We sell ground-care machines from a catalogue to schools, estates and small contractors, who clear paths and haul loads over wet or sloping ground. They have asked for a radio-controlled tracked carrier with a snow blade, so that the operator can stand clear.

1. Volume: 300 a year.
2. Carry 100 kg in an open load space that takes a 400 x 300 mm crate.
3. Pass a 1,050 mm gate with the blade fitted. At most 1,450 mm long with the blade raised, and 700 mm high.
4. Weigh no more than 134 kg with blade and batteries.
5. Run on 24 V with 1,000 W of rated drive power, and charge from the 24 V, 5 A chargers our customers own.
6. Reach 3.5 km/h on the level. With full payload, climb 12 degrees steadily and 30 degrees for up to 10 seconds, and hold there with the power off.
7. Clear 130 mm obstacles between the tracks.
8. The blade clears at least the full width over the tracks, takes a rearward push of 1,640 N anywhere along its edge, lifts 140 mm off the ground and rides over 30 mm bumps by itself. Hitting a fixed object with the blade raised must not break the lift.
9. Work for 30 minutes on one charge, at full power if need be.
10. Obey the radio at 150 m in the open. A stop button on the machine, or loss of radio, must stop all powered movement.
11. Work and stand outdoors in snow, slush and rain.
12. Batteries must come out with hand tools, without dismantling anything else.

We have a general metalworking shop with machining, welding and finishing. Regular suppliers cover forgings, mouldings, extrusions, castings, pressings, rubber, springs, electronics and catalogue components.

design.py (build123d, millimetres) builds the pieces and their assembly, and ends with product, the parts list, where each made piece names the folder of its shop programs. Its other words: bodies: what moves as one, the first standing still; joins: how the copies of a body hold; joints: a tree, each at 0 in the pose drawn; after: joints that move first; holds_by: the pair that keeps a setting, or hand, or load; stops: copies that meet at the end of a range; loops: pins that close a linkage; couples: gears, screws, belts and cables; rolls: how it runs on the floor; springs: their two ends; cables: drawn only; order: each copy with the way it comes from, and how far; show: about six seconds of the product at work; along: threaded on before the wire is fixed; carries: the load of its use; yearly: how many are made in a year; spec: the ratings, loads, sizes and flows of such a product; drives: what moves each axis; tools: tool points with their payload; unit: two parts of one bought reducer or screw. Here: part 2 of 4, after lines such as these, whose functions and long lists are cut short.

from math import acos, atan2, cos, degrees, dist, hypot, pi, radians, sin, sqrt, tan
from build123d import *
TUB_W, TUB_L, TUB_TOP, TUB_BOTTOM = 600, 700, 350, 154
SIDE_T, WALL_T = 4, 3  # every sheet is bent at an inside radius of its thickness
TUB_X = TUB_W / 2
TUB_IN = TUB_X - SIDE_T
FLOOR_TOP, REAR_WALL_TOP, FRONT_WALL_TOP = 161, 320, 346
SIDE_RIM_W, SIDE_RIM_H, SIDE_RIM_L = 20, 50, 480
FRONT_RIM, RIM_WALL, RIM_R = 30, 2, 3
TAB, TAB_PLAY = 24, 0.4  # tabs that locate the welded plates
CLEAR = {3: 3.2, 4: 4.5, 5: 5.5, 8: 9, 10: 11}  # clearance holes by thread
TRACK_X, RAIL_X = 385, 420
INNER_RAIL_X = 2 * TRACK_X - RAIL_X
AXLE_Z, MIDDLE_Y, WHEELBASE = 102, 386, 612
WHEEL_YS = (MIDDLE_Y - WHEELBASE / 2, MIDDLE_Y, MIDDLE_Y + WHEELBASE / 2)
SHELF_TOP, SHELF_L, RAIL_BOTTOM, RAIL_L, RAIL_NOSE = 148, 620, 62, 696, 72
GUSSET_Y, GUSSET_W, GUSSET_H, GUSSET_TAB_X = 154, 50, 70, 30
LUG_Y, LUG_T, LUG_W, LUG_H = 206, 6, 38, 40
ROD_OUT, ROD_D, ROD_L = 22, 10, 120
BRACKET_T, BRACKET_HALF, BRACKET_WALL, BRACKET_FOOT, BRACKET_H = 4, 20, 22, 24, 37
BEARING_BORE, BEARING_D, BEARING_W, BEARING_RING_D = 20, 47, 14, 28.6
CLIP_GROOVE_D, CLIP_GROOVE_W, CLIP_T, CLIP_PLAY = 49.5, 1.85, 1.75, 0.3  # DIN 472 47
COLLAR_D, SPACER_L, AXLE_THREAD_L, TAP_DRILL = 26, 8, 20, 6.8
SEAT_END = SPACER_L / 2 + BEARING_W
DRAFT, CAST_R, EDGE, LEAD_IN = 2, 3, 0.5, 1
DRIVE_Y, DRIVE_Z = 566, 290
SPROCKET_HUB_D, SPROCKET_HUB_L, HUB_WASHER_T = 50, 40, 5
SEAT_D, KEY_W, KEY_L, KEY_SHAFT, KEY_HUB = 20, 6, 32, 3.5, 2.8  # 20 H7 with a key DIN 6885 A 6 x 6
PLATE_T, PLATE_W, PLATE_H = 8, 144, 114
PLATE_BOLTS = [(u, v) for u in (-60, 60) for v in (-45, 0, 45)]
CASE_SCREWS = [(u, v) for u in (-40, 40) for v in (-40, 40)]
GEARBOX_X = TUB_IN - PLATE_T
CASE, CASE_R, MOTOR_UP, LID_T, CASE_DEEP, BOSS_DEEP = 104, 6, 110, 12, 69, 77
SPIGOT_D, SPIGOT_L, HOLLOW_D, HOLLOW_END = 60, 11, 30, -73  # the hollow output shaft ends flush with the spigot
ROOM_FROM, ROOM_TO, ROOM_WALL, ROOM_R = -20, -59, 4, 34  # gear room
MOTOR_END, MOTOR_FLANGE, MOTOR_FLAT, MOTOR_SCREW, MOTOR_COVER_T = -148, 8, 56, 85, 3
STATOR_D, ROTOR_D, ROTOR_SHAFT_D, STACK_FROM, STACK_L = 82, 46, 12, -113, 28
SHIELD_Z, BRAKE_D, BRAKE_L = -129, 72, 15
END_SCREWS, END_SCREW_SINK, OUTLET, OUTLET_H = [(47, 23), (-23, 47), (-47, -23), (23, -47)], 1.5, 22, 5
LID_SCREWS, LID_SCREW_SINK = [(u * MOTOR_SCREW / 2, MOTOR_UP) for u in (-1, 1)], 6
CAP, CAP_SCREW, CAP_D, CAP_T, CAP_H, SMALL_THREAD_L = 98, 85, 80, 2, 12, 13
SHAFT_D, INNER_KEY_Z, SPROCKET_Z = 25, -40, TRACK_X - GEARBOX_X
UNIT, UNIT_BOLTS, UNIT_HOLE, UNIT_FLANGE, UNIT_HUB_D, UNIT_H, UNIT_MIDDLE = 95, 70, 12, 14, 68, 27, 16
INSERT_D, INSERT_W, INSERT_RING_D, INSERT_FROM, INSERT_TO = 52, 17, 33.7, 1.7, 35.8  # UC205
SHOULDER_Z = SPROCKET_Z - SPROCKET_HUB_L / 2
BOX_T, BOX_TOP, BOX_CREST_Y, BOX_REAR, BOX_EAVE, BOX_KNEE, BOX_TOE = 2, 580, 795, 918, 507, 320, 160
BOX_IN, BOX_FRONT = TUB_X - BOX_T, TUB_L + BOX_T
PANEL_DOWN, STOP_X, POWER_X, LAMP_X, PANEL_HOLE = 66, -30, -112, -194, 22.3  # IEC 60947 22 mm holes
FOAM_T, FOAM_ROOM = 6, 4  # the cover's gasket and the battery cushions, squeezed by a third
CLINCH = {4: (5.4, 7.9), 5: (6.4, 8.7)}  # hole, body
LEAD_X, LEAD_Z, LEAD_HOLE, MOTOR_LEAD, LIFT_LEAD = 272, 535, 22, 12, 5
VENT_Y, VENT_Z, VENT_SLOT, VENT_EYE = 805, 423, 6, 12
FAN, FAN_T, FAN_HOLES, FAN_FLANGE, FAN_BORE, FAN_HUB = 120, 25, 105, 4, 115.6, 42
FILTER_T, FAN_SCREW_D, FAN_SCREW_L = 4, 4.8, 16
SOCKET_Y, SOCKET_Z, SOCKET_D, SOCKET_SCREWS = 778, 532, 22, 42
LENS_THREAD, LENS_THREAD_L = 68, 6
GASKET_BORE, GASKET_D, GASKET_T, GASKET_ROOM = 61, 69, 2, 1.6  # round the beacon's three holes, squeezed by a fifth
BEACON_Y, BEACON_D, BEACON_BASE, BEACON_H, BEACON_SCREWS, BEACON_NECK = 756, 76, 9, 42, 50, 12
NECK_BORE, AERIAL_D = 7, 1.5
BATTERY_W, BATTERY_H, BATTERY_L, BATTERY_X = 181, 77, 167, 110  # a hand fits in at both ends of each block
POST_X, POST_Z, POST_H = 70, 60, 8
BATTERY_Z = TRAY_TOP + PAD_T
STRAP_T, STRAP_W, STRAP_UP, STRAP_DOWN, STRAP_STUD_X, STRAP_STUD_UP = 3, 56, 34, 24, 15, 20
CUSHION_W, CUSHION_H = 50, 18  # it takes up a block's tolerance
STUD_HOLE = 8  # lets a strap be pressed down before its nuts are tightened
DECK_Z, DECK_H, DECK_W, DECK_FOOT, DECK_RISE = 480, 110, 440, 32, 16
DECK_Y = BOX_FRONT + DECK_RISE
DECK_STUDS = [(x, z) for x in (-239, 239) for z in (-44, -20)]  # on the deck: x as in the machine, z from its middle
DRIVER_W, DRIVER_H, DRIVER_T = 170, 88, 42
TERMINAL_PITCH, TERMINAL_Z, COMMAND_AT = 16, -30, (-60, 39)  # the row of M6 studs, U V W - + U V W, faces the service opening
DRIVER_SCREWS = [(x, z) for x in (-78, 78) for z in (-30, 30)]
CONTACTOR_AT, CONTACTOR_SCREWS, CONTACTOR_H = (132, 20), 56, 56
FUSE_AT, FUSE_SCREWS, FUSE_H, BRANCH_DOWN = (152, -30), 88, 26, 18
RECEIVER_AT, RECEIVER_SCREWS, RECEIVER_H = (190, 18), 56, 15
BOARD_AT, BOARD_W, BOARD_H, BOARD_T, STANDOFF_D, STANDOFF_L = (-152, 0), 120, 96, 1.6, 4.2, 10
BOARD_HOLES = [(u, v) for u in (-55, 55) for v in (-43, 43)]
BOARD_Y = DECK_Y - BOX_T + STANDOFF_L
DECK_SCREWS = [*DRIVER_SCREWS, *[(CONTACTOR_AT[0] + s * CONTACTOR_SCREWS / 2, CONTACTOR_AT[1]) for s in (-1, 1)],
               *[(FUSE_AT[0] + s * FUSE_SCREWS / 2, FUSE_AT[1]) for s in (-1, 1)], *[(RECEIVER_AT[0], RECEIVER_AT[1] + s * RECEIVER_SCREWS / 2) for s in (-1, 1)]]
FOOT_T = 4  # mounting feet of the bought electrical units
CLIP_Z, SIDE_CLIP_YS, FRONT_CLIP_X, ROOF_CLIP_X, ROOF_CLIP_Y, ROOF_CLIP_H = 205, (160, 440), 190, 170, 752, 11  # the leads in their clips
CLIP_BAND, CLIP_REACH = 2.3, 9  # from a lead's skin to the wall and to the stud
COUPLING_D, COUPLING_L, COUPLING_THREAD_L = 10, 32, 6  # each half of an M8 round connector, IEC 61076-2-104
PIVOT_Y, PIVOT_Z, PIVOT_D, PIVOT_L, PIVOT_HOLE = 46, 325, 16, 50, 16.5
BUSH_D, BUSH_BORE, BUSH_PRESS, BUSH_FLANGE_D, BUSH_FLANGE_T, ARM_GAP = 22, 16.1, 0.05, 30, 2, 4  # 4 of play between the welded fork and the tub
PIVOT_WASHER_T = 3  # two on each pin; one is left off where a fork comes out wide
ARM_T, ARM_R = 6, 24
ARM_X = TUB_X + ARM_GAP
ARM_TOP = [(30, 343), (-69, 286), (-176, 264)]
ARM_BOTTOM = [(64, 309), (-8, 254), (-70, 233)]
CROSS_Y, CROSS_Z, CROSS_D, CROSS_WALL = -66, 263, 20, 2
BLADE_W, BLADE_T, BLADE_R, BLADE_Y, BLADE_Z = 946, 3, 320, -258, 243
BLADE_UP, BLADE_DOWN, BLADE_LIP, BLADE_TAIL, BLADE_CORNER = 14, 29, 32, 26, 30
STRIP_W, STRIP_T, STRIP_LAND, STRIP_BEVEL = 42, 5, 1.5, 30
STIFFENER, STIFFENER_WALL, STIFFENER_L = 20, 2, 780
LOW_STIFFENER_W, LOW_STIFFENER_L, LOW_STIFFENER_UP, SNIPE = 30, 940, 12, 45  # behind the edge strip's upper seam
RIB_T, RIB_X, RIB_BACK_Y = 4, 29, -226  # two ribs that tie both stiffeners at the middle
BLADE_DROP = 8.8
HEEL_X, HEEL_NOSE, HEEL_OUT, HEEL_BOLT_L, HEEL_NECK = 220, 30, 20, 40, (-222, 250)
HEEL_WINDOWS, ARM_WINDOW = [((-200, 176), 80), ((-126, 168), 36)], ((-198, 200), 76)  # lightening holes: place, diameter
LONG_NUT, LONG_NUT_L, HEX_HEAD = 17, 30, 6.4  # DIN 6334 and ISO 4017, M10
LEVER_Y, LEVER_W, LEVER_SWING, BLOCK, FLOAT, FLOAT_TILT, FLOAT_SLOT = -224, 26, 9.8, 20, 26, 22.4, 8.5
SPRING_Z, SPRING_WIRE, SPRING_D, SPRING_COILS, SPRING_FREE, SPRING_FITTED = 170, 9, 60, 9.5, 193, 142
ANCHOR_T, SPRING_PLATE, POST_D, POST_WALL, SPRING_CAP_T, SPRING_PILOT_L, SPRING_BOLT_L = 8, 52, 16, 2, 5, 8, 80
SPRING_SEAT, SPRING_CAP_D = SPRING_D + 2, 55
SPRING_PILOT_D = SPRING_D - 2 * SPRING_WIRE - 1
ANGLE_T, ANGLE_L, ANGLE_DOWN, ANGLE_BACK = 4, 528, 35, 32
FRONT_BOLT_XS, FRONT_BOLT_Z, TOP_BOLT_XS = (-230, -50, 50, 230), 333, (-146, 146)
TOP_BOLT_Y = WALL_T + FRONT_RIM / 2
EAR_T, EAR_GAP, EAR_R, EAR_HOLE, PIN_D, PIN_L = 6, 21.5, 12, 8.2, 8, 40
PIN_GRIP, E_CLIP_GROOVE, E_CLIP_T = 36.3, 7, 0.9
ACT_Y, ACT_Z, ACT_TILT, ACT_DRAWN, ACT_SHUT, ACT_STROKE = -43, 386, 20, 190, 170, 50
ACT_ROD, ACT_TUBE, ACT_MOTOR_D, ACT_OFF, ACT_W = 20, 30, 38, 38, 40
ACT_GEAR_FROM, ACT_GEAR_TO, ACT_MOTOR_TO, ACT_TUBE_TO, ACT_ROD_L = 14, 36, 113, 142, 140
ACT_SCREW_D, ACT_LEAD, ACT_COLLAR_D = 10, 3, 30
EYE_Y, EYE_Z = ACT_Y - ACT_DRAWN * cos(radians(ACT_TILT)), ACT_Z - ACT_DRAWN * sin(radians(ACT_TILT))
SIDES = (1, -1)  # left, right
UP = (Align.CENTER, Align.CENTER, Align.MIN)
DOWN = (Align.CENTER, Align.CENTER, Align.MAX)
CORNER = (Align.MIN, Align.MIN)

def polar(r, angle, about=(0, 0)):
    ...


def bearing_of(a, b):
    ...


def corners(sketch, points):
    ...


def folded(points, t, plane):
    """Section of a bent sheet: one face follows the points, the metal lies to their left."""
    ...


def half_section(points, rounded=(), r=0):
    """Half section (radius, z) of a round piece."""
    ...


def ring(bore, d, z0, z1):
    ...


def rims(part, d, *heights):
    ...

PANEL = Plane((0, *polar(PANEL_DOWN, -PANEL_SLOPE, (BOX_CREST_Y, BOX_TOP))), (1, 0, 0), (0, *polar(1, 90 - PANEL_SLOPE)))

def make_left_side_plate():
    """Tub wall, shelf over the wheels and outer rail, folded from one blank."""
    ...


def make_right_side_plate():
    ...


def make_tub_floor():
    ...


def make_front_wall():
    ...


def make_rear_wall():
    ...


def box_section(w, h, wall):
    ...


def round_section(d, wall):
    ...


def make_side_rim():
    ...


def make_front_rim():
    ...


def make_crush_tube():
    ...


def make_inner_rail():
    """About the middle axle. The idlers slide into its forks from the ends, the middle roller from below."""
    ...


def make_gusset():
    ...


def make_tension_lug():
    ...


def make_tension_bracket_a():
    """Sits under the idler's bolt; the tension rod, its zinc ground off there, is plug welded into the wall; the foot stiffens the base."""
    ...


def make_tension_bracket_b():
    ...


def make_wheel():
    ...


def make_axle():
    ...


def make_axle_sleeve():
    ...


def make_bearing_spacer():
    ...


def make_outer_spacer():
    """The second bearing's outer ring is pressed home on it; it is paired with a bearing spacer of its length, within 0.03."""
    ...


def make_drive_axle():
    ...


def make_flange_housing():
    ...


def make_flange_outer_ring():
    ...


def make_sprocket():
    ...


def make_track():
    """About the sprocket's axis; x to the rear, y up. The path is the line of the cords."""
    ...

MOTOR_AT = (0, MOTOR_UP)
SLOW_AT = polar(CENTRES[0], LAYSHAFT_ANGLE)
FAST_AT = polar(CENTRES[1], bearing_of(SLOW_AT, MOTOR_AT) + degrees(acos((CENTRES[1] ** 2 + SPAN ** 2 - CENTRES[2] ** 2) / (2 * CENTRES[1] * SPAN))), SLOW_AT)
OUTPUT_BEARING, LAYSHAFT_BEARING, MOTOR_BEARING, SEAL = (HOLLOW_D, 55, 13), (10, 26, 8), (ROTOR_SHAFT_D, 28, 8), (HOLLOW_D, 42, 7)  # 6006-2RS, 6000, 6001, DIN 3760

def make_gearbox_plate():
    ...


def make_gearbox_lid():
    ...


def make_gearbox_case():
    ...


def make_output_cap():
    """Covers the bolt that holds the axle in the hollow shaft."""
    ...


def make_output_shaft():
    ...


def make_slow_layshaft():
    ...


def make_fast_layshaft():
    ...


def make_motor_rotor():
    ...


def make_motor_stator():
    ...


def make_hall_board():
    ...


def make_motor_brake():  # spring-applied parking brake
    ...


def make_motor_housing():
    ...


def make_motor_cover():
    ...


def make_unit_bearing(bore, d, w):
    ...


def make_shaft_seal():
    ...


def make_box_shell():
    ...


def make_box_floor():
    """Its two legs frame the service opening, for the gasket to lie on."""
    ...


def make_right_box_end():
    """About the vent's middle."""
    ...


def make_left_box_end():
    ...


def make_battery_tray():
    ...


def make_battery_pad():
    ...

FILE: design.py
def make_battery_strap():
    with BuildPart() as strap:
        extrude(folded([(0, STRAP_UP), (0, 0), (BATTERY_L + FOAM_ROOM, 0), (BATTERY_L + FOAM_ROOM, -STRAP_DOWN)], STRAP_T, Plane.YZ), STRAP_W / 2, both=True)
        with Locations(*[Location((s * STRAP_STUD_X, 0, STRAP_STUD_UP), (90, 0, 0)) for s in SIDES]):
            Hole(STUD_HOLE / 2)
    return strap.part


def make_battery_cushion():
    with BuildPart() as pad:
        with BuildSketch():
            RectangleRounded(CUSHION_W, CUSHION_H, 2, align=(Align.CENTER, Align.MIN))
        extrude(amount=FOAM_T)
    return pad.part


def make_electronics_deck():
    """Its face is z = 0 and looks to the rear, so its x runs against the machine's."""
    half, foot = DECK_W / 2, DECK_W / 2 + DECK_FOOT
    low = BOX_T - DECK_RISE
    with BuildPart() as deck:
        extrude(folded([(foot, low), (half, low), (half, 0), (-half, 0), (-half, low), (-foot, low)], BOX_T, Plane.XZ), DECK_H / 2, both=True)
        with Locations(*DECK_STUDS):
            Hole(STUD_HOLE / 2)
        with Locations(*[(-x, z) for x, z in DECK_SCREWS]):
            Hole(CLINCH[4][0] / 2)
        with Locations(*[(u - BOARD_AT[0], v + BOARD_AT[1]) for u, v in BOARD_HOLES]):
            Hole(STANDOFF_D / 2)
    return deck.part


def make_control_board():
    with BuildPart() as board:
        with BuildSketch():
            Rectangle(BOARD_W, BOARD_H)
            with Locations(*BOARD_HOLES):
                Circle(CLEAR[3] / 2, mode=Mode.SUBTRACT)
        extrude(amount=BOARD_T)
    return board.part


def make_battery():  # a sealed block on its side, posts to the rear
    with BuildPart() as battery:
        Box(BATTERY_W, BATTERY_L, BATTERY_H, align=(Align.CENTER, Align.MIN, Align.MIN))
        fillet(battery.edges(), 4)
        with BuildSketch(Plane.XZ.offset(-BATTERY_L)):
            with Locations((-POST_X, POST_Z), (POST_X, POST_Z)):
                RegularPolygon(7, 6)
        extrude(amount=-POST_H)
    return battery.part


def feet(w, h, holes):
    with BuildSketch() as base:
        RectangleRounded(w, h, 4)
        with Locations(*holes):
            Circle(CLEAR[4] / 2, mode=Mode.SUBTRACT)
    return base.sketch


def make_motor_driver():
    with BuildPart() as driver:
        extrude(feet(DRIVER_W, DRIVER_H, DRIVER_SCREWS), FOOT_T)
        Box(DRIVER_W - 28, DRIVER_H, DRIVER_T, align=UP)
        with Locations((0, 10, DRIVER_T)), GridLocations(0, 7, 1, 5):  # fins along the air's way
            Box(DRIVER_W, 4, 14, align=DOWN, mode=Mode.SUBTRACT)
        with Locations((0, TERMINAL_Z, DRIVER_T)):
            with GridLocations(TERMINAL_PITCH, 0, 8, 1):
                Cylinder(6, POST_H, align=UP)
            with Locations((0, TERMINAL_PITCH)), GridLocations(7 * TERMINAL_PITCH, 0, 2, 1):  # keyed sockets for each motor's Hall and brake cores
                Box(16, 8, POST_H, align=UP)
        with Locations((-COMMAND_AT[0], COMMAND_AT[1], DRIVER_T)):
            Box(14, 7, POST_H, align=UP)
    return driver.part


def make_contactor():
    with BuildPart() as contactor:
        extrude(feet(CONTACTOR_SCREWS + 12, 24, [(s * CONTACTOR_SCREWS / 2, 0) for s in SIDES]), FOOT_T)
        Cylinder(21, CONTACTOR_H - POST_H, align=UP)
        fillet(contactor.edges().group_by(Axis.Z)[-1], 2)
        with GridLocations(24, 0, 2, 1):
            Cylinder(5, CONTACTOR_H, align=UP)
    return contactor.part


def make_fuse_holder():
    with BuildPart() as holder:
        extrude(feet(FUSE_SCREWS + 12, 24, [(s * FUSE_SCREWS / 2, 0) for s in SIDES]), FOOT_T)
        Box(FUSE_SCREWS - 16, 24, FUSE_H - POST_H, align=UP)
        Box(24, 14, FUSE_H - 2, align=UP)
        with GridLocations(50, 0, 2, 1):
            Cylinder(5, FUSE_H, align=UP)
        with Locations((0, -BRANCH_DOWN)):  # branch with its blade fuse, fed from the same stud
            Box(FUSE_SCREWS - 16, 12, FUSE_H - POST_H, align=UP)
            Box(19, 5, FUSE_H, align=UP)
            with Locations((25, 0)):
                Cylinder(4, FUSE_H, align=UP)
    return holder.part


def make_receiver():
    with BuildPart() as receiver:
        extrude(feet(16, RECEIVER_SCREWS + 10, [(0, s * RECEIVER_SCREWS / 2) for s in SIDES]), FOOT_T)
        with BuildSketch():
            RectangleRounded(26, 44, 3)
        extrude(amount=RECEIVER_H)
    return receiver.part


def make_fan_frame():
    with BuildPart() as frame:
        with BuildSketch(Plane.XY, Plane.XY.offset(FAN_T - FAN_FLANGE)):
            RectangleRounded(FAN, FAN, 6)
        extrude(amount=FAN_FLANGE)
        with GridLocations(FAN_HOLES, FAN_HOLES, 2, 2):
            Cylinder(5, FAN_T, align=UP)
            Hole(4.3 / 2)
        Cylinder(FAN / 2 - 0.5, FAN_T, align=UP)
        Hole(FAN_BORE / 2)
        Cylinder(FAN_HUB / 2, 3.4, align=UP)
        with PolarLocations(0, 2, 45, 180):
            Box(FAN - 2, 4, 3.4, align=UP)
        Cylinder(4, FAN_T - 6, align=UP)  # bearing tube
    return frame.part


def make_fan_filter():  # the frame; its mesh is left out
    with BuildPart() as frame:
        with BuildSketch():
            RectangleRounded(FAN, FAN, 6)
            Circle(FAN_BORE / 2 - 2, mode=Mode.SUBTRACT)
            with PolarLocations(0, 2, 45, 180):
                Rectangle(FAN, 3)
            with GridLocations(FAN_HOLES, FAN_HOLES, 2, 2):
                Circle(CLEAR[5] / 2, mode=Mode.SUBTRACT)
        extrude(amount=FILTER_T)
    return frame.part


def make_fan_rotor():
    with BuildPart() as rotor:
        revolve(ring(0, FAN_HUB, 3.6, FAN_T - 1), Axis.Z)
        with PolarLocations(FAN_HUB / 2 + 15, 7), Locations(Location((0, 0, 14), (40, 0, 0))):
            Box(38, 22, 1.2)
        Cylinder(4.05, FAN_T - 5.9, align=UP, mode=Mode.SUBTRACT)
    return rotor.part


def make_beacon_base():
    with BuildPart() as base:
        Cylinder(BEACON_D / 2 - 1, BEACON_BASE, align=UP)
        Cylinder(LENS_THREAD / 2, BEACON_BASE + LENS_THREAD_L, align=UP)
        Cylinder(BEACON_D / 4, BEACON_BASE + LENS_THREAD_L + 3, align=UP)  # disc of LEDs
        Cylinder(BEACON_NECK / 2, 6, align=DOWN)
        Hole(NECK_BORE / 2)
        revolve(ring(GASKET_BORE - 2, GASKET_D + 2, 0, GASKET_ROOM), Axis.Z, mode=Mode.SUBTRACT)
        with Locations((0, -BEACON_D / 2)):  # notch in the skirt, outside the gasket
            Box(6, BEACON_D - GASKET_D - 1, 3, align=UP, mode=Mode.SUBTRACT)
        with GridLocations(BEACON_SCREWS, 0, 2, 1):
            Hole(CLEAR[4] / 2)
    return base.part


def make_beacon_lens():
    r, h, band = BEACON_D / 2, BEACON_H - BEACON_BASE, 10
    with BuildPart() as lens:
        revolve(half_section([(LENS_THREAD / 2, band), (LENS_THREAD / 2, 0), (r, 0), (r, band), (r - 1.5, band), (r - 2.5, h - 2), (0, h), (0, h - 2), (r - 4.5, h - 4)], [(r - 2.5, h - 2), (r - 4.5, h - 4)], 4), Axis.Z)
        with PolarLocations(r + 0.5, 30):  # grip flutes
            Cylinder(1.5, band, align=UP, mode=Mode.SUBTRACT)
    return lens.part


def make_charge_socket():
    with BuildPart() as socket:
        with BuildSketch():
            SlotCenterToCenter(SOCKET_SCREWS, 13)
            Circle(SOCKET_D / 2 + 5)
            with GridLocations(SOCKET_SCREWS, 0, 2, 1):
                Circle(CLEAR[4] / 2, mode=Mode.SUBTRACT)
        extrude(amount=FOOT_T)
        Cylinder(SOCKET_D / 2 + 3, 10, align=UP)  # dust cap
        fillet(socket.edges().group_by(Axis.Z)[-1], 2)
        Cylinder(SOCKET_D / 2, 20, align=DOWN)
    return socket.part


def make_switch_body():
    """Bezel, M22 barrel and contact block of a 22 mm panel switch."""
    with BuildPart() as body:
        Cylinder(29.5 / 2, 11, align=UP)
        chamfer(body.edges().group_by(Axis.Z)[-1], 2)
        revolve(ring(0, 22.8, 1, 11), Axis.Z, mode=Mode.SUBTRACT)
        Cylinder(22 / 2, 24, align=DOWN)
        Box(11, 18, 47, align=DOWN)
    return body.part


def make_stop_head():
    with BuildPart() as head:
        revolve(half_section([(0, 6), (11.25, 6), (11.25, 20), (20, 22), (20, 32), (0, 35)], [(20, 32)], 4), Axis.Z)
        revolve(ring(22, 26, 32.5, 35), Axis.Z, mode=Mode.SUBTRACT)  # sunk ring in its face
    return head.part


def make_power_button():
    with BuildPart() as button:
        revolve(ring(0, 22.5, 5, 12), Axis.Z)
        fillet(button.edges().group_by(Axis.Z)[-1], 0.8)
    return button.part


def make_signal_lamp():
    with BuildPart() as lamp:
        revolve(half_section([(0, -42), (11, -42), (11, 0), (14.5, 0), (14.5, 3), (13.5, 3), (13.5, 15), (0, 15)], [(13.5, 15)], 3.5), Axis.Z)
    return lamp.part


def make_panel_nut():
    with BuildPart() as nut:
        revolve(ring(22, 29, -5, 0), Axis.Z)
        with PolarLocations(15, 12):
            Hole(1.5)
    return nut.part


def make_grommet(hole, *leads):
    """A blind grommet, pierced for each lead and slit to go round it: place, diameter."""
    with BuildPart() as grommet:
        revolve(ring(0, hole + 2.4, -BOX_T - 1.5, 1.5), Axis.Z)
        fillet(grommet.edges().filter_by(GeomType.CIRCLE), 0.7)
        revolve(ring(hole, hole + 5, -BOX_T, 0), Axis.Z, mode=Mode.SUBTRACT)
        for x, d in leads:
            with Locations((x, 0)):
                Hole(d / 2)
    return grommet.part


# ---------------------------------------------------------------- blade and lift

BLADE_CENTRE = (BLADE_Y - BLADE_R, BLADE_Z)
BLADE_BACK = BLADE_R + BLADE_T


def along_blade(r, angle, on):
    """The point (y, z) on the blade's tangent at that angle, so far up it."""
    return polar(on, angle + 90, polar(r, angle, BLADE_CENTRE))


TOP_CORNER = along_blade(BLADE_BACK + STIFFENER, BLADE_UP, BLADE_LIP - STIFFENER)  # where the ribs end on the stiffeners
LOW_CORNER = along_blade(BLADE_BACK + STIFFENER, -BLADE_DOWN, LOW_STIFFENER_UP - LOW_STIFFENER_W / 2 + RIM_R)
RIB_TOE = polar(ARM_T, -BLADE_DOWN, LOW_CORNER)
BLOCK_Y, LEVER_Z = along_blade(BLADE_BACK + STIFFENER, -BLADE_DOWN, LOW_STIFFENER_UP)
ANCHOR_Y, SEAT_Y = LEVER_Y - LEVER_W / 2, LEVER_Y + LEVER_W / 2
SPRING_END_Y = SEAT_Y + EAR_T + SPRING_FITTED
POST_END_Y = SPRING_END_Y - SPRING_PILOT_L - LONG_NUT_L
STOP_AT = (0, FLOOR_TOP - WALL_T / 2)  # the heels' bolts meet the front wall where the floor backs it
HEEL_TIP = polar(dist((PIVOT_Y, PIVOT_Z), STOP_AT), bearing_of((PIVOT_Y, PIVOT_Z), STOP_AT) - BLADE_DROP, (PIVOT_Y, PIVOT_Z))


def rib_front():
    """The edge of a rib that lies on the upper stiffener, the blade's back and the lower stiffener."""
    ledge = LOW_STIFFENER_UP + LOW_STIFFENER_W / 2
    high, low = along_blade(BLADE_BACK, BLADE_UP, 0), along_blade(sqrt(BLADE_BACK ** 2 - ledge ** 2), -BLADE_DOWN, ledge)
    with BuildLine() as front:
        Polyline(TOP_CORNER, along_blade(BLADE_BACK, BLADE_UP, BLADE_LIP - STIFFENER), high)
        RadiusArc(high, low, BLADE_BACK)
        Polyline(low, along_blade(BLADE_BACK + STIFFENER, -BLADE_DOWN, ledge), LOW_CORNER)
    return front.edges()


def make_blade():
    """About the deepest line of its face."""
    def at(r, angle, on=0):
        return polar(on, angle + 90, polar(r, angle, (-BLADE_R, 0)))

    with BuildPart() as blade:
        with BuildSketch(Plane.YZ):
            with BuildLine():
                for r in (BLADE_R, BLADE_BACK):
                    ThreePointArc(at(r, -BLADE_DOWN), at(r, 0), at(r, BLADE_UP))
                for angle, on in ((BLADE_UP, BLADE_LIP), (-BLADE_DOWN, -BLADE_TAIL)):
                    Polyline(at(BLADE_R, angle), at(BLADE_R, angle, on), at(BLADE_BACK, angle, on), at(BLADE_BACK, angle))
            make_face()
        extrude(amount=BLADE_W / 2, both=True)
        fillet(blade.edges().filter_by(lambda e: abs(e.length - BLADE_T) < 0.01).group_by(Axis.Z)[-1], BLADE_CORNER)
    return blade.part


def make_edge_strip():
    """The scraping edge is y = 0, the front face z = 0."""
    with BuildPart() as strip:
        with BuildSketch(Plane.YZ):
            Polygon((0, 0), (STRIP_W, 0), (STRIP_W, STRIP_T), ((STRIP_T - STRIP_LAND) / tan(radians(STRIP_BEVEL)), STRIP_T), (0, STRIP_LAND), align=None)
        extrude(amount=BLADE_W / 2, both=True)
    return strip.part


def make_blade_stiffener():
    with BuildPart() as tube:
        extrude(box_section(STIFFENER, STIFFENER, STIFFENER_WALL), STIFFENER_L / 2, both=True)
    return tube.part


def make_lower_stiffener():
    with BuildPart() as tube:
        extrude(box_section(LOW_STIFFENER_W, STIFFENER, STIFFENER_WALL), LOW_STIFFENER_L / 2, both=True)
        for s in SIDES:  # sniped ends
            split(bisect_by=Plane((s * LOW_STIFFENER_L / 2, 0, STIFFENER / 2), z_dir=(s, 0, -tan(radians(SNIPE)))), keep=Keep.BOTTOM)
    return tube.part


def make_push_arm():
    """About its pivot. Behind the blade it widens into a rib from one stiffener to the other"""
    pivot = (PIVOT_Y, PIVOT_Z)
    neck = [polar(ARM_R, bearing_of(pivot, edge[0]), pivot) for edge in (ARM_TOP, ARM_BOTTOM)]
    with BuildPart() as arm:
        with BuildSketch(Plane((-PIVOT_Y, -PIVOT_Z, 0))) as outline:
            with BuildLine():
                ThreePointArc(neck[1], polar(ARM_R, 45, pivot), neck[0])
                ThreePointArc(neck[0], *ARM_TOP[1:])
                Line(ARM_TOP[-1], TOP_CORNER)
                add(rib_front())
                Polyline(LOW_CORNER, RIB_TOE, ARM_BOTTOM[-1])
                ThreePointArc(ARM_BOTTOM[2], ARM_BOTTOM[1], neck[1])
            make_face()
            fillet(corners(outline, ARM_TOP[-1:]), ARM_R)
            with Locations((CROSS_Y, CROSS_Z)):
                Circle(CROSS_D / 2 + 0.15, mode=Mode.SUBTRACT)
            with Locations(ARM_WINDOW[0]):
                Circle(ARM_WINDOW[1] / 2, mode=Mode.SUBTRACT)
        extrude(amount=ARM_T / 2, both=True)
        Hole(BUSH_D / 2)
    return arm.part


def make_push_heel():
    """A rib that reaches back to the tub; the long nut of its stop bolt is welded into the fork."""
    nose = polar(-HEEL_OUT, -BLADE_DROP, HEEL_TIP)
    with BuildPart() as heel:
        with BuildSketch(Plane((-HEEL_TIP[0], -HEEL_TIP[1], 0))) as outline:
            with BuildLine():
                add(rib_front())
                Polyline(LOW_CORNER, RIB_TOE, *[polar(s * HEEL_NOSE / 2, -90 - BLADE_DROP, polar(-ARM_T, -BLADE_DROP, nose)) for s in SIDES], HEEL_NECK, TOP_CORNER)
            make_face()
            fillet(corners(outline, [HEEL_NECK]), ARM_R)
            with Locations(nose):
                Rectangle(2 * LONG_NUT_L, LONG_NUT + 0.3, rotation=-BLADE_DROP, mode=Mode.SUBTRACT)
                SlotOverall(2 * HEEL_BOLT_L, CLEAR[10], rotation=-BLADE_DROP, mode=Mode.SUBTRACT)
            for at, d in HEEL_WINDOWS:
                with Locations(at):
                    Circle(d / 2, mode=Mode.SUBTRACT)
        extrude(amount=ARM_T / 2, both=True)
    return heel.part


def make_middle_rib():
    """About the slot for the tab of the spring's anchor."""
    with BuildPart() as rib:
        with BuildSketch(Plane((ANCHOR_T / 2 - ANCHOR_Y, -SPRING_Z, 0))):
            with BuildLine():
                add(rib_front())
                Polyline(LOW_CORNER, RIB_TOE, (RIB_BACK_Y, SPRING_Z - SPRING_PLATE / 2), (RIB_BACK_Y, BLADE_Z), TOP_CORNER)
            make_face()
        extrude(amount=RIB_T / 2, both=True)
        Box(ANCHOR_T + TAB_PLAY, TAB + TAB_PLAY, RIB_T, mode=Mode.SUBTRACT)
    return rib.part


def make_cross_tube():
    with BuildPart() as tube:
        extrude(round_section(CROSS_D, CROSS_WALL), ARM_X + ARM_T - 1, both=True)
    return tube.part


def make_pivot_bush():
    with BuildPart() as bush:
        revolve(ring(BUSH_BORE, BUSH_FLANGE_D, 0, BUSH_FLANGE_T), Axis.Z)
        revolve(ring(BUSH_BORE, BUSH_D + BUSH_PRESS, BUSH_FLANGE_T, BUSH_FLANGE_T + ARM_T), Axis.Z)
        chamfer(bush.edges().group_by(Axis.Z)[-1], EDGE)
    return bush.part


def make_lever_block():
    """Sawn from square bar along x, about its pin; the mitred end stands on the lower stiffener."""
    foot, lean = BLOCK_Y - LEVER_Y, BLOCK / 2 * tan(radians(BLADE_DOWN))
    with BuildPart() as block:
        with BuildSketch():
            Polygon((foot - lean, -BLOCK / 2), (EAR_R, -BLOCK / 2), (EAR_R, BLOCK / 2), (foot + lean, BLOCK / 2), align=None)
        extrude(amount=BLOCK / 2, both=True)
        Hole(EAR_HOLE / 2)
    return block.part


def make_trip_lever():
    """One of the lever's two cheeks, about its pin. The actuator's pin lifts at the rear end of the slot, and floats in the rest of it."""
    eye, half, knee = (EYE_Y - LEVER_Y, EYE_Z - LEVER_Z), LEVER_W / 2, BLADE_Z - LEVER_Z
    slot_end = polar(-FLOAT, FLOAT_TILT, eye)
    with BuildPart() as cheek:
        with BuildSketch():
            with BuildLine():
                foot = CenterArc((0, 0), half, 180, 180)
                back, front = CenterArc(eye, EAR_R, 0, 90 + FLOAT_TILT), CenterArc(slot_end, EAR_R, 90 + FLOAT_TILT, 85)
                Polyline(foot @ 1, (half, knee), back @ 0)
                Line(back @ 1, front @ 0)
                Polyline(front @ 1, (-half, knee), foot @ 0)
            make_face()
            SlotCenterPoint(polar(-FLOAT / 2, FLOAT_TILT, eye), eye, FLOAT_SLOT, mode=Mode.SUBTRACT)
        extrude(amount=EAR_T / 2, both=True)
        Hole(EAR_HOLE / 2)
    return cheek.part


def make_spring_anchor():
    with BuildPart() as anchor:
        with BuildSketch():
            Rectangle(2 * RIB_X - RIB_T, SPRING_PLATE)
            Rectangle(2 * RIB_X + RIB_T, TAB)
        extrude(amount=ANCHOR_T)
        Hole(ANCHOR_T / 2)  # drains the post
    return anchor.part


def make_spring_post():
    with BuildPart() as tube:
        extrude(round_section(POST_D, POST_WALL), POST_END_Y - ANCHOR_Y)
    return tube.part


def make_spring_seat():
    """Welded across the lever's cheeks; its slot drops over the post."""
    with BuildPart() as seat:
        with BuildSketch():
            RectangleRounded(SPRING_SEAT, SPRING_SEAT, 6)
            SlotCenterPoint((0, -SPRING_SEAT / 2), (0, EAR_T), POST_D + 3, mode=Mode.SUBTRACT)
        extrude(amount=EAR_T)
    return seat.part


def make_trip_spring():
    """Oil-tempered wire, EN 10270-2 FDSiCr."""
    return make_ring(SPRING_D - 2 * SPRING_WIRE, SPRING_D, SPRING_FITTED)


def make_spring_cap():
    """Its bolt catches while the spring is still free, and draws it home against the post."""
    with BuildPart() as cap:
        revolve(ring(CLEAR[10], SPRING_CAP_D, 0, SPRING_CAP_T), Axis.Z)
        revolve(ring(CLEAR[10], SPRING_PILOT_D, SPRING_CAP_T, SPRING_CAP_T + SPRING_PILOT_L), Axis.Z)
        chamfer(rims(cap, SPRING_PILOT_D, SPRING_CAP_T + SPRING_PILOT_L), LEAD_IN)
    return cap.part


def make_mounting_angle():
    """About the tub's upper front edge."""
    with BuildPart() as angle:
        extrude(folded([(ANGLE_BACK, ANGLE_T), (-ANGLE_T, ANGLE_T), (-ANGLE_T, -ANGLE_DOWN)], ANGLE_T, Plane.YZ), ANGLE_L / 2, both=True)
        with Locations(*[Location((x, 0, FRONT_BOLT_Z - TUB_TOP), (90, 0, 0)) for x in FRONT_BOLT_XS], *[Location((x, TOP_BOLT_Y, 0)) for x in TOP_BOLT_XS]):
            Hole(CLEAR[8] / 2)
    return angle.part


def make_actuator_ear():
    """About its pin; it saddles the mounting angle."""
    pin, top = (ACT_Y, ACT_Z), TUB_TOP + ANGLE_T
    chin = (-ANGLE_T - 10, top - 32)
    with BuildPart() as ear:
        with BuildSketch(Plane((-ACT_Y, -ACT_Z, 0))) as outline:
            with BuildLine():
                nose = CenterArc(pin, EAR_R, 95, 140)
                TangentArc(nose @ 0, (ANGLE_BACK - 2, top), tangent=-(nose % 0))
                Polyline((ANGLE_BACK - 2, top), (-ANGLE_T, top), (-ANGLE_T, chin[1]), chin)
                TangentArc(nose @ 1, chin, tangent=nose % 1)
            make_face()
            fillet(corners(outline, [(-ANGLE_T, top)]), 2 * ANGLE_T - 1)
        extrude(amount=EAR_T / 2, both=True)
        Hole(EAR_HOLE / 2)
    return ear.part

def make_actuator_housing():
    """About the rear pin, which lies along x; the rod points to +z, the motor lies at +y."""
    cap_from = ACT_TUBE_TO - 7
    with BuildPart() as housing:
        for z0, z1 in ((ACT_GEAR_FROM, ACT_GEAR_TO - 7), (ACT_GEAR_TO - 7, ACT_GEAR_TO)):  # gear case and its lid
            with BuildPart() as half:
                with BuildSketch(Plane((0, ACT_OFF / 2, z0))) as outline:
                    Rectangle(ACT_W, ACT_W + ACT_OFF)
                    fillet(outline.vertices().group_by(Axis.Y)[-1], ACT_W / 2 - 1)
                    fillet(outline.vertices().group_by(Axis.Y)[0], 8)
                extrude(amount=z1 - z0)
                chamfer(half.edges().filter_by(Axis.Z, reverse=True), 0.8)
        with BuildSketch(Plane.XY.offset(ACT_GEAR_TO)):
            RectangleRounded(ACT_TUBE + 6, ACT_TUBE + 6, 6)
        extrude(amount=14)
        with BuildSketch(Plane.XY.offset(ACT_GEAR_TO)):  # fluted tube
            RectangleRounded(ACT_TUBE, ACT_TUBE, 4)
            with PolarLocations(ACT_TUBE / 2, 4), GridLocations(0, 13, 1, 2):
                Circle(1.8, mode=Mode.SUBTRACT)
        extrude(amount=cap_from - ACT_GEAR_TO)
        with BuildSketch(Plane.XY.offset(cap_from)):  # end cap with the wiper
            RectangleRounded(ACT_TUBE + 1, ACT_TUBE + 1, 4)
        extrude(amount=ACT_TUBE_TO - cap_from)
        with Locations((0, 0, ACT_TUBE_TO)), GridLocations(ACT_TUBE - 8, ACT_TUBE - 8, 2, 2):
            Cylinder(2.5, 2, align=UP)
        with BuildSketch(Plane.YZ):  # rear eye
            SlotCenterPoint((0, ACT_GEAR_FROM / 2), (0, 0), ACT_ROD)
            Circle(EAR_HOLE / 2, mode=Mode.SUBTRACT)
        extrude(amount=ACT_ROD / 2, both=True)
        with Locations((0, ACT_OFF, ACT_GEAR_TO)):  # motor can and its bearing boss
            Cylinder(ACT_MOTOR_D / 2, ACT_MOTOR_TO - ACT_GEAR_TO, align=UP)
            Cylinder(6, ACT_MOTOR_TO + 3 - ACT_GEAR_TO, align=UP)
        fillet([*rims(housing, ACT_MOTOR_D, ACT_MOTOR_TO), *rims(housing, 12, ACT_MOTOR_TO + 3)], 2)
        with Locations((0, ACT_OFF + 11, ACT_GEAR_FROM)):  # cable gland
            Cylinder(4.5, 7, align=DOWN)
        revolve(ring(0, ACT_ROD + 0.2, ACT_SHUT + ACT_ROD / 2 - ACT_ROD_L, ACT_TUBE_TO), Axis.Z, mode=Mode.SUBTRACT)
        revolve(ring(0, ACT_SCREW_D + 0.1, ACT_GEAR_FROM + 8, ACT_TUBE_TO), Axis.Z, mode=Mode.SUBTRACT)
        revolve(ring(0, ACT_COLLAR_D + 1, ACT_GEAR_FROM + 8, ACT_GEAR_TO - 7), Axis.Z, mode=Mode.SUBTRACT)
    return housing.part


def make_actuator_rod():
    """About its eye."""
    tail = ACT_ROD / 2 - ACT_ROD_L
    with BuildPart() as rod:
        revolve(ring(0, ACT_ROD, tail, ACT_ROD / 2), Axis.Z)
        chamfer(rod.edges().group_by(Axis.Z)[-1], 2)
        revolve(ring(0, ACT_SCREW_D + 0.1, tail, -ACT_ROD), Axis.Z, mode=Mode.SUBTRACT)
        revolve(ring(0, ACT_ROD - 4, tail + 20, -ACT_ROD), Axis.Z, mode=Mode.SUBTRACT)  # hollow beyond the nut
        with Locations(Rot(0, 90, 0)):
            Hole(EAR_HOLE / 2)
    return rod.part


def make_actuator_screw():
    with BuildPart() as screw:
        revolve(ring(0, ACT_SCREW_D, ACT_GEAR_FROM + 8.1, ACT_TUBE_TO - 20), Axis.Z)
        revolve(ring(0, ACT_COLLAR_D, ACT_GEAR_FROM + 8.1, ACT_GEAR_TO - 7.1), Axis.Z)  # its gear, which also takes the thrust
    return screw.part


# ---------------------------------------------------------------- standard parts

FLANGED = {5: (8, 11.8, 5), 6: (10, 14.2, 6), 8: (13, 18, 8), 10: (15, 21.8, 10)}  # DIN 6921 and 6923: across flats, flange, height
PAN = {3: (5.6, 2.4), 4: (8, 3.1), 4.8: (9.5, 3.7), 5: (9.5, 3.7)}  # ISO 7045 and 7049: head, height
NUT, NUT_H = 16, 8.4  # ISO 4032 M10: across flats, height


def hexagon(flats, z=0):
    with BuildSketch(Plane.XY.offset(z)) as outline:
        RegularPolygon(flats / 2, 6, major_radius=False)
    return outline.sketch


def shank(d, length):
    return half_section([(0, -length), (0.42 * d, -length), (d / 2, 0.08 * d - length), (d / 2, 0), (0, 0)])


def flanged_head(d):
    flats, flange, h = FLANGED[d]
    with BuildPart() as head:
        extrude(hexagon(flats), h)
        Cone(0.475 * flats + 1.7 * h, 0.475 * flats, h, align=UP, mode=Mode.INTERSECT)
        revolve(half_section([(0, 0), (flange / 2, 0), (flange / 2, 1.2), (0.45 * flats, 2.5), (0, 2.5)]), Axis.Z)
    return head.part


def make_flange_bolt(d, length):
    with BuildPart() as bolt:
        add(flanged_head(d))
        revolve(shank(d, length), Axis.Z)
    return bolt.part


def make_flange_nut(d):
    with BuildPart() as nut:
        add(flanged_head(d))
        Hole(d / 2)
    return nut.part


def make_nut(d, flats, h):
    with BuildPart() as nut:
        extrude(hexagon(flats), h)
        revolve(half_section([(d / 2, 0), (0.48 * flats, 0), (0.6 * flats, d / 8), (0.6 * flats, h - d / 8), (0.48 * flats, h), (d / 2, h)]), Axis.Z, mode=Mode.INTERSECT)
    return nut.part


def make_hex_bolt(length):  # ISO 4017 M10
    with BuildPart() as bolt:
        extrude(hexagon(NUT), HEX_HEAD)
        Cone(0.475 * NUT + 1.7 * HEX_HEAD, 0.475 * NUT, HEX_HEAD, align=UP, mode=Mode.INTERSECT)
        revolve(shank(10, length), Axis.Z)
    return bolt.part


def make_pan_screw(d, length):
    head, h = PAN[d]
    with BuildPart() as screw:
        Cylinder(head / 2, h, align=UP)
        fillet(screw.edges().group_by(Axis.Z)[-1], 0.55 * h)
        revolve(shank(d, length), Axis.Z)
        with Locations((0, 0, h)), PolarLocations(0, 2, 0, 180):
            Box(head / 2, d / 5, h, mode=Mode.SUBTRACT)
    return screw.part


def make_motor_screw():  # ISO 4762 M8 x 20
    with BuildPart() as screw:
        Cylinder(13 / 2, 8, align=UP)
        chamfer(screw.edges().group_by(Axis.Z)[-1], 0.7)
        revolve(shank(8, 20), Axis.Z)
        extrude(hexagon(6, 8), -4.4, mode=Mode.SUBTRACT)
    return screw.part


def make_case_screw():  # ISO 10642 M8 x 20
    with BuildPart() as screw:
        Cone(8 / 2, 17.9 / 2, 4.95, align=DOWN)
        revolve(shank(8, 20), Axis.Z)
        extrude(hexagon(5), -3.5, mode=Mode.SUBTRACT)
    return screw.part


def make_ring(bore, d, h):
    """Washers, bearing rings and standoffs."""
    with BuildPart() as part:
        revolve(ring(bore, d, 0, h), Axis.Z)
    return part.part


def make_tension_rod():
    with BuildPart() as rod:
        revolve(shank(ROD_D, ROD_L), Axis.Z)
    return rod.part


def make_clinch_nut(d):
    hole, body = CLINCH[d]
    with BuildPart() as nut:
        revolve(ring(d, body, 0, 2), Axis.Z)
        revolve(ring(d, hole, -0.9, 0), Axis.Z)
    return nut.part


def make_weld_stud(d, length):
    with BuildPart() as stud:
        Cylinder(d / 2, length, align=UP)
        chamfer(stud.edges().group_by(Axis.Z)[-1], EDGE)
        Cylinder(d / 2 + (0.75 if d < 10 else 0.5), 1, align=UP)
    return stud.part


def make_key():
    with BuildPart() as key:
        with BuildSketch():
            SlotOverall(KEY_L, KEY_W)
        extrude(amount=KEY_W)
        chamfer(key.edges().filter_by(Plane.XY), 0.3)
    return key.part


def make_circlip():
    r = CLIP_GROOVE_D / 2
    with BuildPart() as clip:
        with BuildSketch():
            Circle(r)
            with Locations((0, -0.9)):
                Circle(r - 3.5, mode=Mode.SUBTRACT)
            with Locations((0, 4.6 - r)), GridLocations(12.4, 0, 2, 1):
                Circle(3)
                Circle(1.25, mode=Mode.SUBTRACT)
            Rectangle(7.3, 2 * r, align=(Align.CENTER, Align.MAX), mode=Mode.SUBTRACT)
        extrude(amount=CLIP_T)
    return clip.part


def make_clevis_pin(d, length, head, h, hole, end):  # ISO 2341 B
    with BuildPart() as pin:
        Cylinder(head / 2, h, align=UP)
        chamfer(pin.edges().group_by(Axis.Z)[-1], h / 3)
        revolve(shank(d, length), Axis.Z)
        with Locations(Location((0, 0, end - length), (90, 0, 0))):
            Hole(hole / 2)
    return pin.part


def make_actuator_pin():
    with BuildPart() as pin:
        Cylinder(14 / 2, 3, align=UP)
        chamfer(pin.edges().group_by(Axis.Z)[-1], 1)
        revolve(shank(PIN_D, PIN_L), Axis.Z)
        revolve(ring(E_CLIP_GROOVE, PIN_D, -PIN_GRIP - E_CLIP_T - 0.05, -PIN_GRIP), Axis.Z, mode=Mode.SUBTRACT)
    return pin.part


def make_e_clip():  # DIN 6799 7
    with BuildPart() as clip:
        with BuildSketch():
            Circle(14 / 2)
            Circle(E_CLIP_GROOVE / 2, mode=Mode.SUBTRACT)
            Rectangle(14, 5.8, align=(Align.MIN, Align.CENTER), mode=Mode.SUBTRACT)
        extrude(amount=E_CLIP_T)
    return clip.part


def make_r_clip(pin, wire, length):  # DIN 11024; the straight leg lies along x
    grip, loop, bend, y = (pin + wire) / 2 + 0.05, 2.4 * wire, 2 * wire, 3.2 * wire
    x = sqrt((grip + bend) ** 2 - y ** 2)
    back = -x - sqrt((bend + loop) ** 2 - (y - loop) ** 2)
    f, g = loop / (loop + bend), grip / (grip + bend)
    tip = length + back - loop - wire / 2
    with BuildPart() as clip:
        with BuildLine() as path:
            last = Line((tip, 0), (back, 0))
            for point in ((back - f * (x + back), loop + f * (y - loop)), (-g * x, g * y), (g * x, g * y), polar(bend, -40, (x, y))):
                last = TangentArc(last @ 1, point, tangent=last % 1)
        with BuildSketch(Plane.YZ.offset(tip)):
            Circle(wire / 2)
        sweep(path=path.line)
    return clip.part


def make_p_clip(d):  # the lead runs along x, the stud stands at the origin
    reach, lift = d / 2 + CLIP_REACH, d / 2 + CLIP_BAND
    with BuildPart() as clip:
        with BuildSketch(Plane.YZ):
            with Locations((-reach, 0)):
                Rectangle(reach + 6, 2, align=CORNER)
                with Locations((0, lift)):
                    Circle(lift)
                    Circle(d / 2, mode=Mode.SUBTRACT)
        extrude(amount=6, both=True)
        Hole(6.6 / 2)
    return clip.part


def make_roof_clip():  # pushed onto its stud by hand; its pawls catch in the thread
    with BuildPart() as clip:
        add(make_p_clip(MOTOR_LEAD))
        revolve(ring(5, 10, 1.5, ROOF_CLIP_H), Axis.Z)
    return clip.part


def make_coupling_half(male):
    with BuildPart() as half:
        Cylinder(COUPLING_D / 2, COUPLING_L, align=UP)
        chamfer(half.edges().group_by(Axis.Z)[-1], 2)
        Cylinder(8 / 2, COUPLING_THREAD_L + (not male), align=DOWN if male else UP, mode=Mode.ADD if male else Mode.SUBTRACT)
    return half.part


# ---------------------------------------------------------------- places

def outward(s, x, y, z):
    """On side s, with the piece's z pointing away from the machine's middle and its y up."""
    return Plane((s * x, y, z), (0, s, 0), (s, 0, 0)).location


def inward(s, x, y, z):
    return outward(-s, -x, y, z)


def across(x, y, z):
    return outward(1, x, y, z)


def aft(x, y, z):
    return Plane((x, y, z), (-1, 0, 0), (0, 1, 0)).location


def fore(x, y, z):
    return Plane((x, y, z), (1, 0, 0), (0, -1, 0)).location


def on_rail(s, f, y, out=0):
    """On that rail of side s whose free face looks toward f."""
    return outward(f, f * s * TRACK_X + RAIL_X - TRACK_X + out, MIDDLE_Y + y, AXLE_Z)


def on_deck(at, lift=0):
    return aft(at[0], DECK_Y + lift, DECK_Z + at[1])


def on_blade(r, angle, on):
    """On the blade's tangent at that angle: y up the blade, z toward its front."""
    return Location((0, *along_blade(r, angle, on)), (90 + angle, 0, 0))


def square(side):
    return [(u * side / 2, v * side / 2) for u in SIDES for v in SIDES]


FLIP = Rot(0, 180, 0)
HUBS = [outward(s, TRACK_X, y, AXLE_Z) for s in SIDES for y in WHEEL_YS]
DRIVES = [outward(s, GEARBOX_X, DRIVE_Y, DRIVE_Z) for s in SIDES]
MOTORS = [drive * Location(MOTOR_AT, 90 - 90 * s) for s, drive in zip(SIDES, DRIVES)]  # with the lead to the rear
UNITS = [drive * Pos(0, 0, PLATE_T + SIDE_T) for drive in DRIVES]
VENTS = [inward(s, BOX_IN, VENT_Y, VENT_Z) for s in SIDES]
FANS = [inward(1, x, VENT_Y, VENT_Z) for x in (BOX_IN - FILTER_T, FILTER_T + FAN_T - BOX_IN)]  # both blow to the left: the air comes in at one vent and leaves by the other
IDLERS = [(1, -1), (-1, 1), (1, 1), (-1, -1)]  # side, end
TENSIONERS = [(s, e, hand * e) for hand in (-1, 1) for s, e in IDLERS]  # side, end, facing; the first four take bracket A
ACTUATOR = Plane((0, ACT_Y, ACT_Z), (1, 0, 0), (0, *polar(1, 180 + ACT_TILT))).location
BOARD = on_deck(BOARD_AT, BOARD_Y - DECK_Y)
STOP, POWER, LAMP = (PANEL.location * Pos(x, 0) for x in (STOP_X, POWER_X, LAMP_X))
SOCKET = across(TUB_X, SOCKET_Y, SOCKET_Z)
EAR_X = (EAR_GAP + EAR_T) / 2
PIVOTS = [outward(s, ARM_X + ARM_T + 0.3, PIVOT_Y, PIVOT_Z) for s in SIDES]
PINS = [across(EAR_GAP / 2 + EAR_T, y, z) for y, z in ((ACT_Y, ACT_Z), (EYE_Y, EYE_Z), (LEVER_Y, LEVER_Z))]
HEELS = [Location((s * HEEL_X, *HEEL_TIP), (-90 - BLADE_DROP, 0, 0)) for s in SIDES]
STRAP_Z = BATTERY_Z + BATTERY_H
STUDS = [*[(aft(x, BOX_FRONT, DECK_Z + z), BOX_T) for x, z in DECK_STUDS],
         *[(aft(s * BATTERY_X + u * STRAP_STUD_X, BOX_FRONT, STRAP_Z + STRAP_STUD_UP), STRAP_T) for s in SIDES for u in SIDES]]
CLIPS = [inward(1, TUB_IN, y, CLIP_Z + LIFT_LEAD / 2 + CLIP_REACH) for y in SIDE_CLIP_YS]
ROOF_CLIPS = [Pos(s * ROOF_CLIP_X, ROOF_CLIP_Y + MOTOR_LEAD / 2 + CLIP_REACH, BOX_TOP - BOX_T) * FLIP for s in SIDES]
WIDE_CLIP = aft(FRONT_CLIP_X, WALL_T, CLIP_Z + COUPLING_D / 2 + CLIP_REACH)
COUPLING = across(FRONT_CLIP_X - COUPLING_L / 2, WALL_T + COUPLING_D / 2 + CLIP_BAND, CLIP_Z)
ANGLE_NUTS = [*[aft(x, WALL_T + FRONT_RIM, FRONT_BOLT_Z) for x in FRONT_BOLT_XS], *[Pos(x, TOP_BOLT_Y, TUB_TOP - FRONT_RIM) * FLIP for x in TOP_BOLT_XS]]
AXLE_ENDS = [drive * end for drive in DRIVES for end in (Pos(0, 0, HOLLOW_END) * FLIP, Pos(0, 0, SHOULDER_Z + SPROCKET_HUB_L))]

if __name__ == "__main__":
    side_rim, crush_tube, inner_rail, gusset, lug = make_side_rim(), make_crush_tube(), make_inner_rail(), make_gusset(), make_tension_lug()
    bracket_a, bracket_b, tension_rod = make_tension_bracket_a(), make_tension_bracket_b(), make_tension_rod()
    wheel, axle, sleeve, circlip, sprocket, track, key = make_wheel(), make_axle(), make_axle_sleeve(), make_circlip(), make_sprocket(), make_track(), make_key()
    spacer, inner_ring, outer_ring = make_bearing_spacer(), make_ring(BEARING_BORE, BEARING_RING_D, BEARING_W), make_ring(BEARING_RING_D + 0.2, BEARING_D, BEARING_W)
    outer_spacer, drive_axle, flange_housing, flange_outer_ring = make_outer_spacer(), make_drive_axle(), make_flange_housing(), make_flange_outer_ring()
    flange_inner_ring, stud_10, flange_nut_10 = make_ring(SHAFT_D, INSERT_RING_D, INSERT_TO - INSERT_FROM), make_weld_stud(10, 30), make_flange_nut(10)
    gearbox_plate, lid, case, cap, seal = make_gearbox_plate(), make_gearbox_lid(), make_gearbox_case(), make_output_cap(), make_shaft_seal()
    output_shaft, slow_layshaft, fast_layshaft, rotor = make_output_shaft(), make_slow_layshaft(), make_fast_layshaft(), make_motor_rotor()
    housing, motor_cover, stator, hall_board, brake = make_motor_housing(), make_motor_cover(), make_motor_stator(), make_hall_board(), make_motor_brake()
    output_bearing, layshaft_bearing, motor_bearing = (make_unit_bearing(*size) for size in (OUTPUT_BEARING, LAYSHAFT_BEARING, MOTOR_BEARING))
    tray, pad, battery, strap = make_battery_tray(), make_battery_pad(), make_battery(), make_battery_strap()
    fan_frame, fan_rotor, fan_filter, fan_screw = make_fan_frame(), make_fan_rotor(), make_fan_filter(), make_pan_screw(FAN_SCREW_D, FAN_SCREW_L)
    arm, bush, heel, middle_rib, cheek, actuator_ear = make_push_arm(), make_pivot_bush(), make_push_heel(), make_middle_rib(), make_trip_lever(), make_actuator_ear()
    heel_bolt, long_nut, nut_10 = make_hex_bolt(HEEL_BOLT_L), make_nut(10, LONG_NUT, LONG_NUT_L), make_nut(10, NUT, NUT_H)
    bolt_16, bolt_20, bolt_50, motor_screw, case_screw = make_flange_bolt(8, 16), make_flange_bolt(8, 20), make_flange_bolt(8, 50), make_motor_screw(), make_case_screw()
    screw_3, screw_4, screw_5, beacon_screw, lid_screw = (make_pan_screw(*size) for size in ((3, 6), (4, 10), (5, 12), (4, 20), (4, 25)))
    bolt_45, cushion, roof_clip = make_flange_bolt(8, 45), make_battery_cushion(), make_roof_clip()
    nut_5, nut_6, nut_8, clinch_4, clinch_5 = make_flange_nut(5), make_flange_nut(6), make_flange_nut(8), make_clinch_nut(4), make_clinch_nut(5)
    stud_5, stud_6, standoff, p_clip = make_weld_stud(5, 10), make_weld_stud(6, 12), make_ring(3, STANDOFF_D, STANDOFF_L), make_p_clip(LIFT_LEAD)
    axle_washer, hub_washer, pivot_washer, pin_washer = make_ring(8.4, 24, 2), make_ring(8.4, 35, HUB_WASHER_T), make_ring(16.2, 24, PIVOT_WASHER_T), make_ring(8.2, 15, 2)
    pivot_pin, actuator_pin = make_clevis_pin(PIVOT_D, PIVOT_L, 25, 4.5, 4, 6), make_actuator_pin()
    pivot_clip, pin_clip = make_r_clip(PIVOT_D, 3.2, 60), make_e_clip()
    assembly = Compound(children=[
        Pos(0, TUB_L / 2, FLOOR_TOP - WALL_T) * make_tub_floor(),  # Tub floor-1
        Location() * make_left_side_plate(),  # Left side plate-1
        Location() * make_right_side_plate(),  # Right side plate-1
        aft(0, 0, TUB_BOTTOM) * make_front_wall(),  # Front wall-1
        fore(0, TUB_L, TUB_BOTTOM) * make_rear_wall(),  # Rear wall-1
        *[Location((s * (TUB_IN - SIDE_RIM_W / 2), WALL_T, PIVOT_Z), (0, 0, 90)) * side_rim for s in SIDES],  # Side rim
        Pos(0, TOP_BOLT_Y, TUB_TOP - FRONT_RIM / 2) * make_front_rim(),  # Front rim-1
        *[place * Rot(0, 90, 0) * crush_tube for place in ANGLE_NUTS],  # Crush tube
        *[outward(s, INNER_RAIL_X, MIDDLE_Y, AXLE_Z) * inner_rail for s in SIDES],  # Inner rail
        *[outward(s, TUB_X, MIDDLE_Y + e * GUSSET_Y, SHELF_TOP) * Rot(0, -90, 0) * gusset for s, e in IDLERS],  # Gusset
        *[on_rail(s, f, e * LUG_Y) * Rot(0, -90, 0) * lug for s, e, f in TENSIONERS],  # Tension lug
        *[on_rail(s, f, e * WHEELBASE / 2) * bracket_a for s, e, f in TENSIONERS[:4]],  # Tension bracket A
        *[on_rail(s, f, e * WHEELBASE / 2) * bracket_b for s, e, f in TENSIONERS[4:]],  # Tension bracket B
        *[on_rail(s, f, e * (WHEELBASE / 2 - BRACKET_WALL), ROD_OUT) * Rot(0, 90 * e * f, 0) * tension_rod for s, e, f in TENSIONERS],  # Tension rod
        *[on_rail(s, f, e * LUG_Y + u * LUG_T / 2, ROD_OUT) * Rot(0, 90 * u * f, 0) * nut_10 for s, e, f in TENSIONERS for u in SIDES],  # Tension nut
        *[hub * wheel for hub in HUBS],  # Wheel
        *[hub * axle for hub in HUBS],  # Axle
        *[hub * Pos(0, 0, z) * inner_ring for hub in HUBS for z in (-SEAT_END, SPACER_L / 2)],  # Bearing inner ring
        *[hub * Pos(0, 0, z) * outer_ring for hub in HUBS for z in (-SEAT_END, SPACER_L / 2)],  # Bearing outer ring
        *[hub * Pos(0, 0, SPACER_L / 2) * FLIP * spacer for hub in HUBS],  # Bearing spacer
        *[hub * Pos(0, 0, SPACER_L / 2) * FLIP * outer_spacer for hub in HUBS],  # Outer spacer
        *[hub * Pos(0, 0, SEAT_END) * sleeve for hub in HUBS],  # Axle sleeve
        *[hub * Pos(0, 0, SEAT_END + CLIP_PLAY) * circlip for hub in HUBS],  # Circlip
        *[outward(s, RAIL_X, MIDDLE_Y, AXLE_Z) * axle_washer for s in SIDES],  # Axle washer
        *[outward(s, RAIL_X + under, y, AXLE_Z) * bolt_20 for s in SIDES for y, under in zip(WHEEL_YS, (BRACKET_T, 2, BRACKET_T))],  # Outer axle bolt
        *[on_rail(s, -s, 0) * hub_washer for s in SIDES],  # Fork washer
        *[inward(s, INNER_RAIL_X - under, y, AXLE_Z) * bolt_20 for s in SIDES for y, under in zip(WHEEL_YS, (BRACKET_T, HUB_WASHER_T, BRACKET_T))],  # Inner axle bolt
        *[drive * gearbox_plate for drive in DRIVES],  # Gearbox plate
        *[drive * Pos(u, v, PLATE_T - 0.05) * case_screw for drive in DRIVES for u, v in CASE_SCREWS],  # Case screw
        *[drive * Pos(u, v, PLATE_T + SIDE_T) * bolt_16 for drive in DRIVES for u, v in PLATE_BOLTS],  # Drive bolt
        *[drive * lid for drive in DRIVES],  # Gearbox lid
        *[drive * case for drive in DRIVES],  # Gearbox case
        *[drive * Pos(*at, -LID_SCREW_SINK) * lid_screw for drive in DRIVES for at in LID_SCREWS],  # Lid screw
        *[drive * Pos(0, 0, -BOSS_DEEP) * FLIP * cap for drive in DRIVES],  # Output cap
        *[drive * Pos(u, v, -BOSS_DEEP - CAP_T) * FLIP * screw_4 for drive in DRIVES for u, v in square(CAP_SCREW)],  # Cap screw
        *[drive * output_shaft for drive in DRIVES],  # Output shaft
        *[drive * Pos(*SLOW_AT) * slow_layshaft for drive in DRIVES],  # Slow layshaft
        *[drive * Pos(*FAST_AT) * fast_layshaft for drive in DRIVES],  # Fast layshaft
        *[drive * Pos(0, 0, z) * output_bearing for drive in DRIVES for z in (ROOM_FROM, ROOM_TO - OUTPUT_BEARING[2])],  # Output bearing
        *[drive * Pos(*at, z) * layshaft_bearing for drive in DRIVES for at in (SLOW_AT, FAST_AT) for z in (ROOM_FROM, ROOM_TO - LAYSHAFT_BEARING[2])],  # Layshaft bearing
        *[drive * Pos(0, 0, SPIGOT_L - SEAL[2]) * seal for drive in DRIVES],  # Shaft seal
        *[motor * housing for motor in MOTORS],  # Motor housing
        *[drive * Pos(*MOTOR_AT, MOTOR_END) * motor_cover for drive in DRIVES],  # Motor cover
        *[motor * Pos(*at, MOTOR_END + END_SCREW_SINK) * FLIP * screw_3 for motor in MOTORS for at in END_SCREWS],  # End screw
        *[drive * Pos(*MOTOR_AT) * stator for drive in DRIVES],  # Motor stator
        *[drive * Pos(*MOTOR_AT) * rotor for drive in DRIVES],  # Motor rotor
        *[drive * Pos(*MOTOR_AT, z) * motor_bearing for drive in DRIVES for z in (-CASE_DEEP - MOTOR_BEARING[2], SHIELD_Z)],  # Motor bearing
        *[drive * Pos(*MOTOR_AT, STACK_FROM - 5) * hall_board for drive in DRIVES],  # Hall board
        *[drive * Pos(*MOTOR_AT, SHIELD_Z) * brake for drive in DRIVES],  # Motor brake
        *[drive * Pos(u, MOTOR_UP + v, -CASE_DEEP - MOTOR_FLANGE) * FLIP * motor_screw for drive in DRIVES for u, v in square(MOTOR_SCREW)],  # Motor screw
        *[drive * drive_axle for drive in DRIVES],  # Drive axle
        *[drive * Pos(SEAT_D / 2 - KEY_SHAFT, 0, z) * Rot(0, 90, 0) * key for drive in DRIVES for z in (INNER_KEY_Z, SPROCKET_Z)],  # Key
        *[unit * flange_housing for unit in UNITS],  # Flange housing
        *[unit * Pos(0, 0, UNIT_MIDDLE) * flange_outer_ring for unit in UNITS],  # Flange outer ring
        *[unit * Pos(0, 0, INSERT_FROM) * flange_inner_ring for unit in UNITS],  # Flange inner ring
        *[unit * Pos(u, v) * stud_10 for unit in UNITS for u, v in square(UNIT_BOLTS)],  # Flange stud
        *[unit * Pos(u, v, UNIT_FLANGE) * flange_nut_10 for unit in UNITS for u, v in square(UNIT_BOLTS)],  # Flange nut
        *[drive * Pos(0, 0, SPROCKET_Z) * sprocket for drive in DRIVES],  # Sprocket
        *[end * hub_washer for end in AXLE_ENDS],  # Hub washer
        *[end * Pos(0, 0, HUB_WASHER_T) * bolt_20 for end in AXLE_ENDS],  # Hub bolt
        *[across(s * TRACK_X, DRIVE_Y, DRIVE_Z) * track for s in SIDES],  # Track
        Location() * make_box_shell(),  # Box shell-1
        Location() * make_box_floor(),  # Box floor-1
        across(BOX_IN, VENT_Y, VENT_Z) * make_left_box_end(),  # Left box end-1
        across(-TUB_X, VENT_Y, VENT_Z) * make_right_box_end(),  # Right box end-1
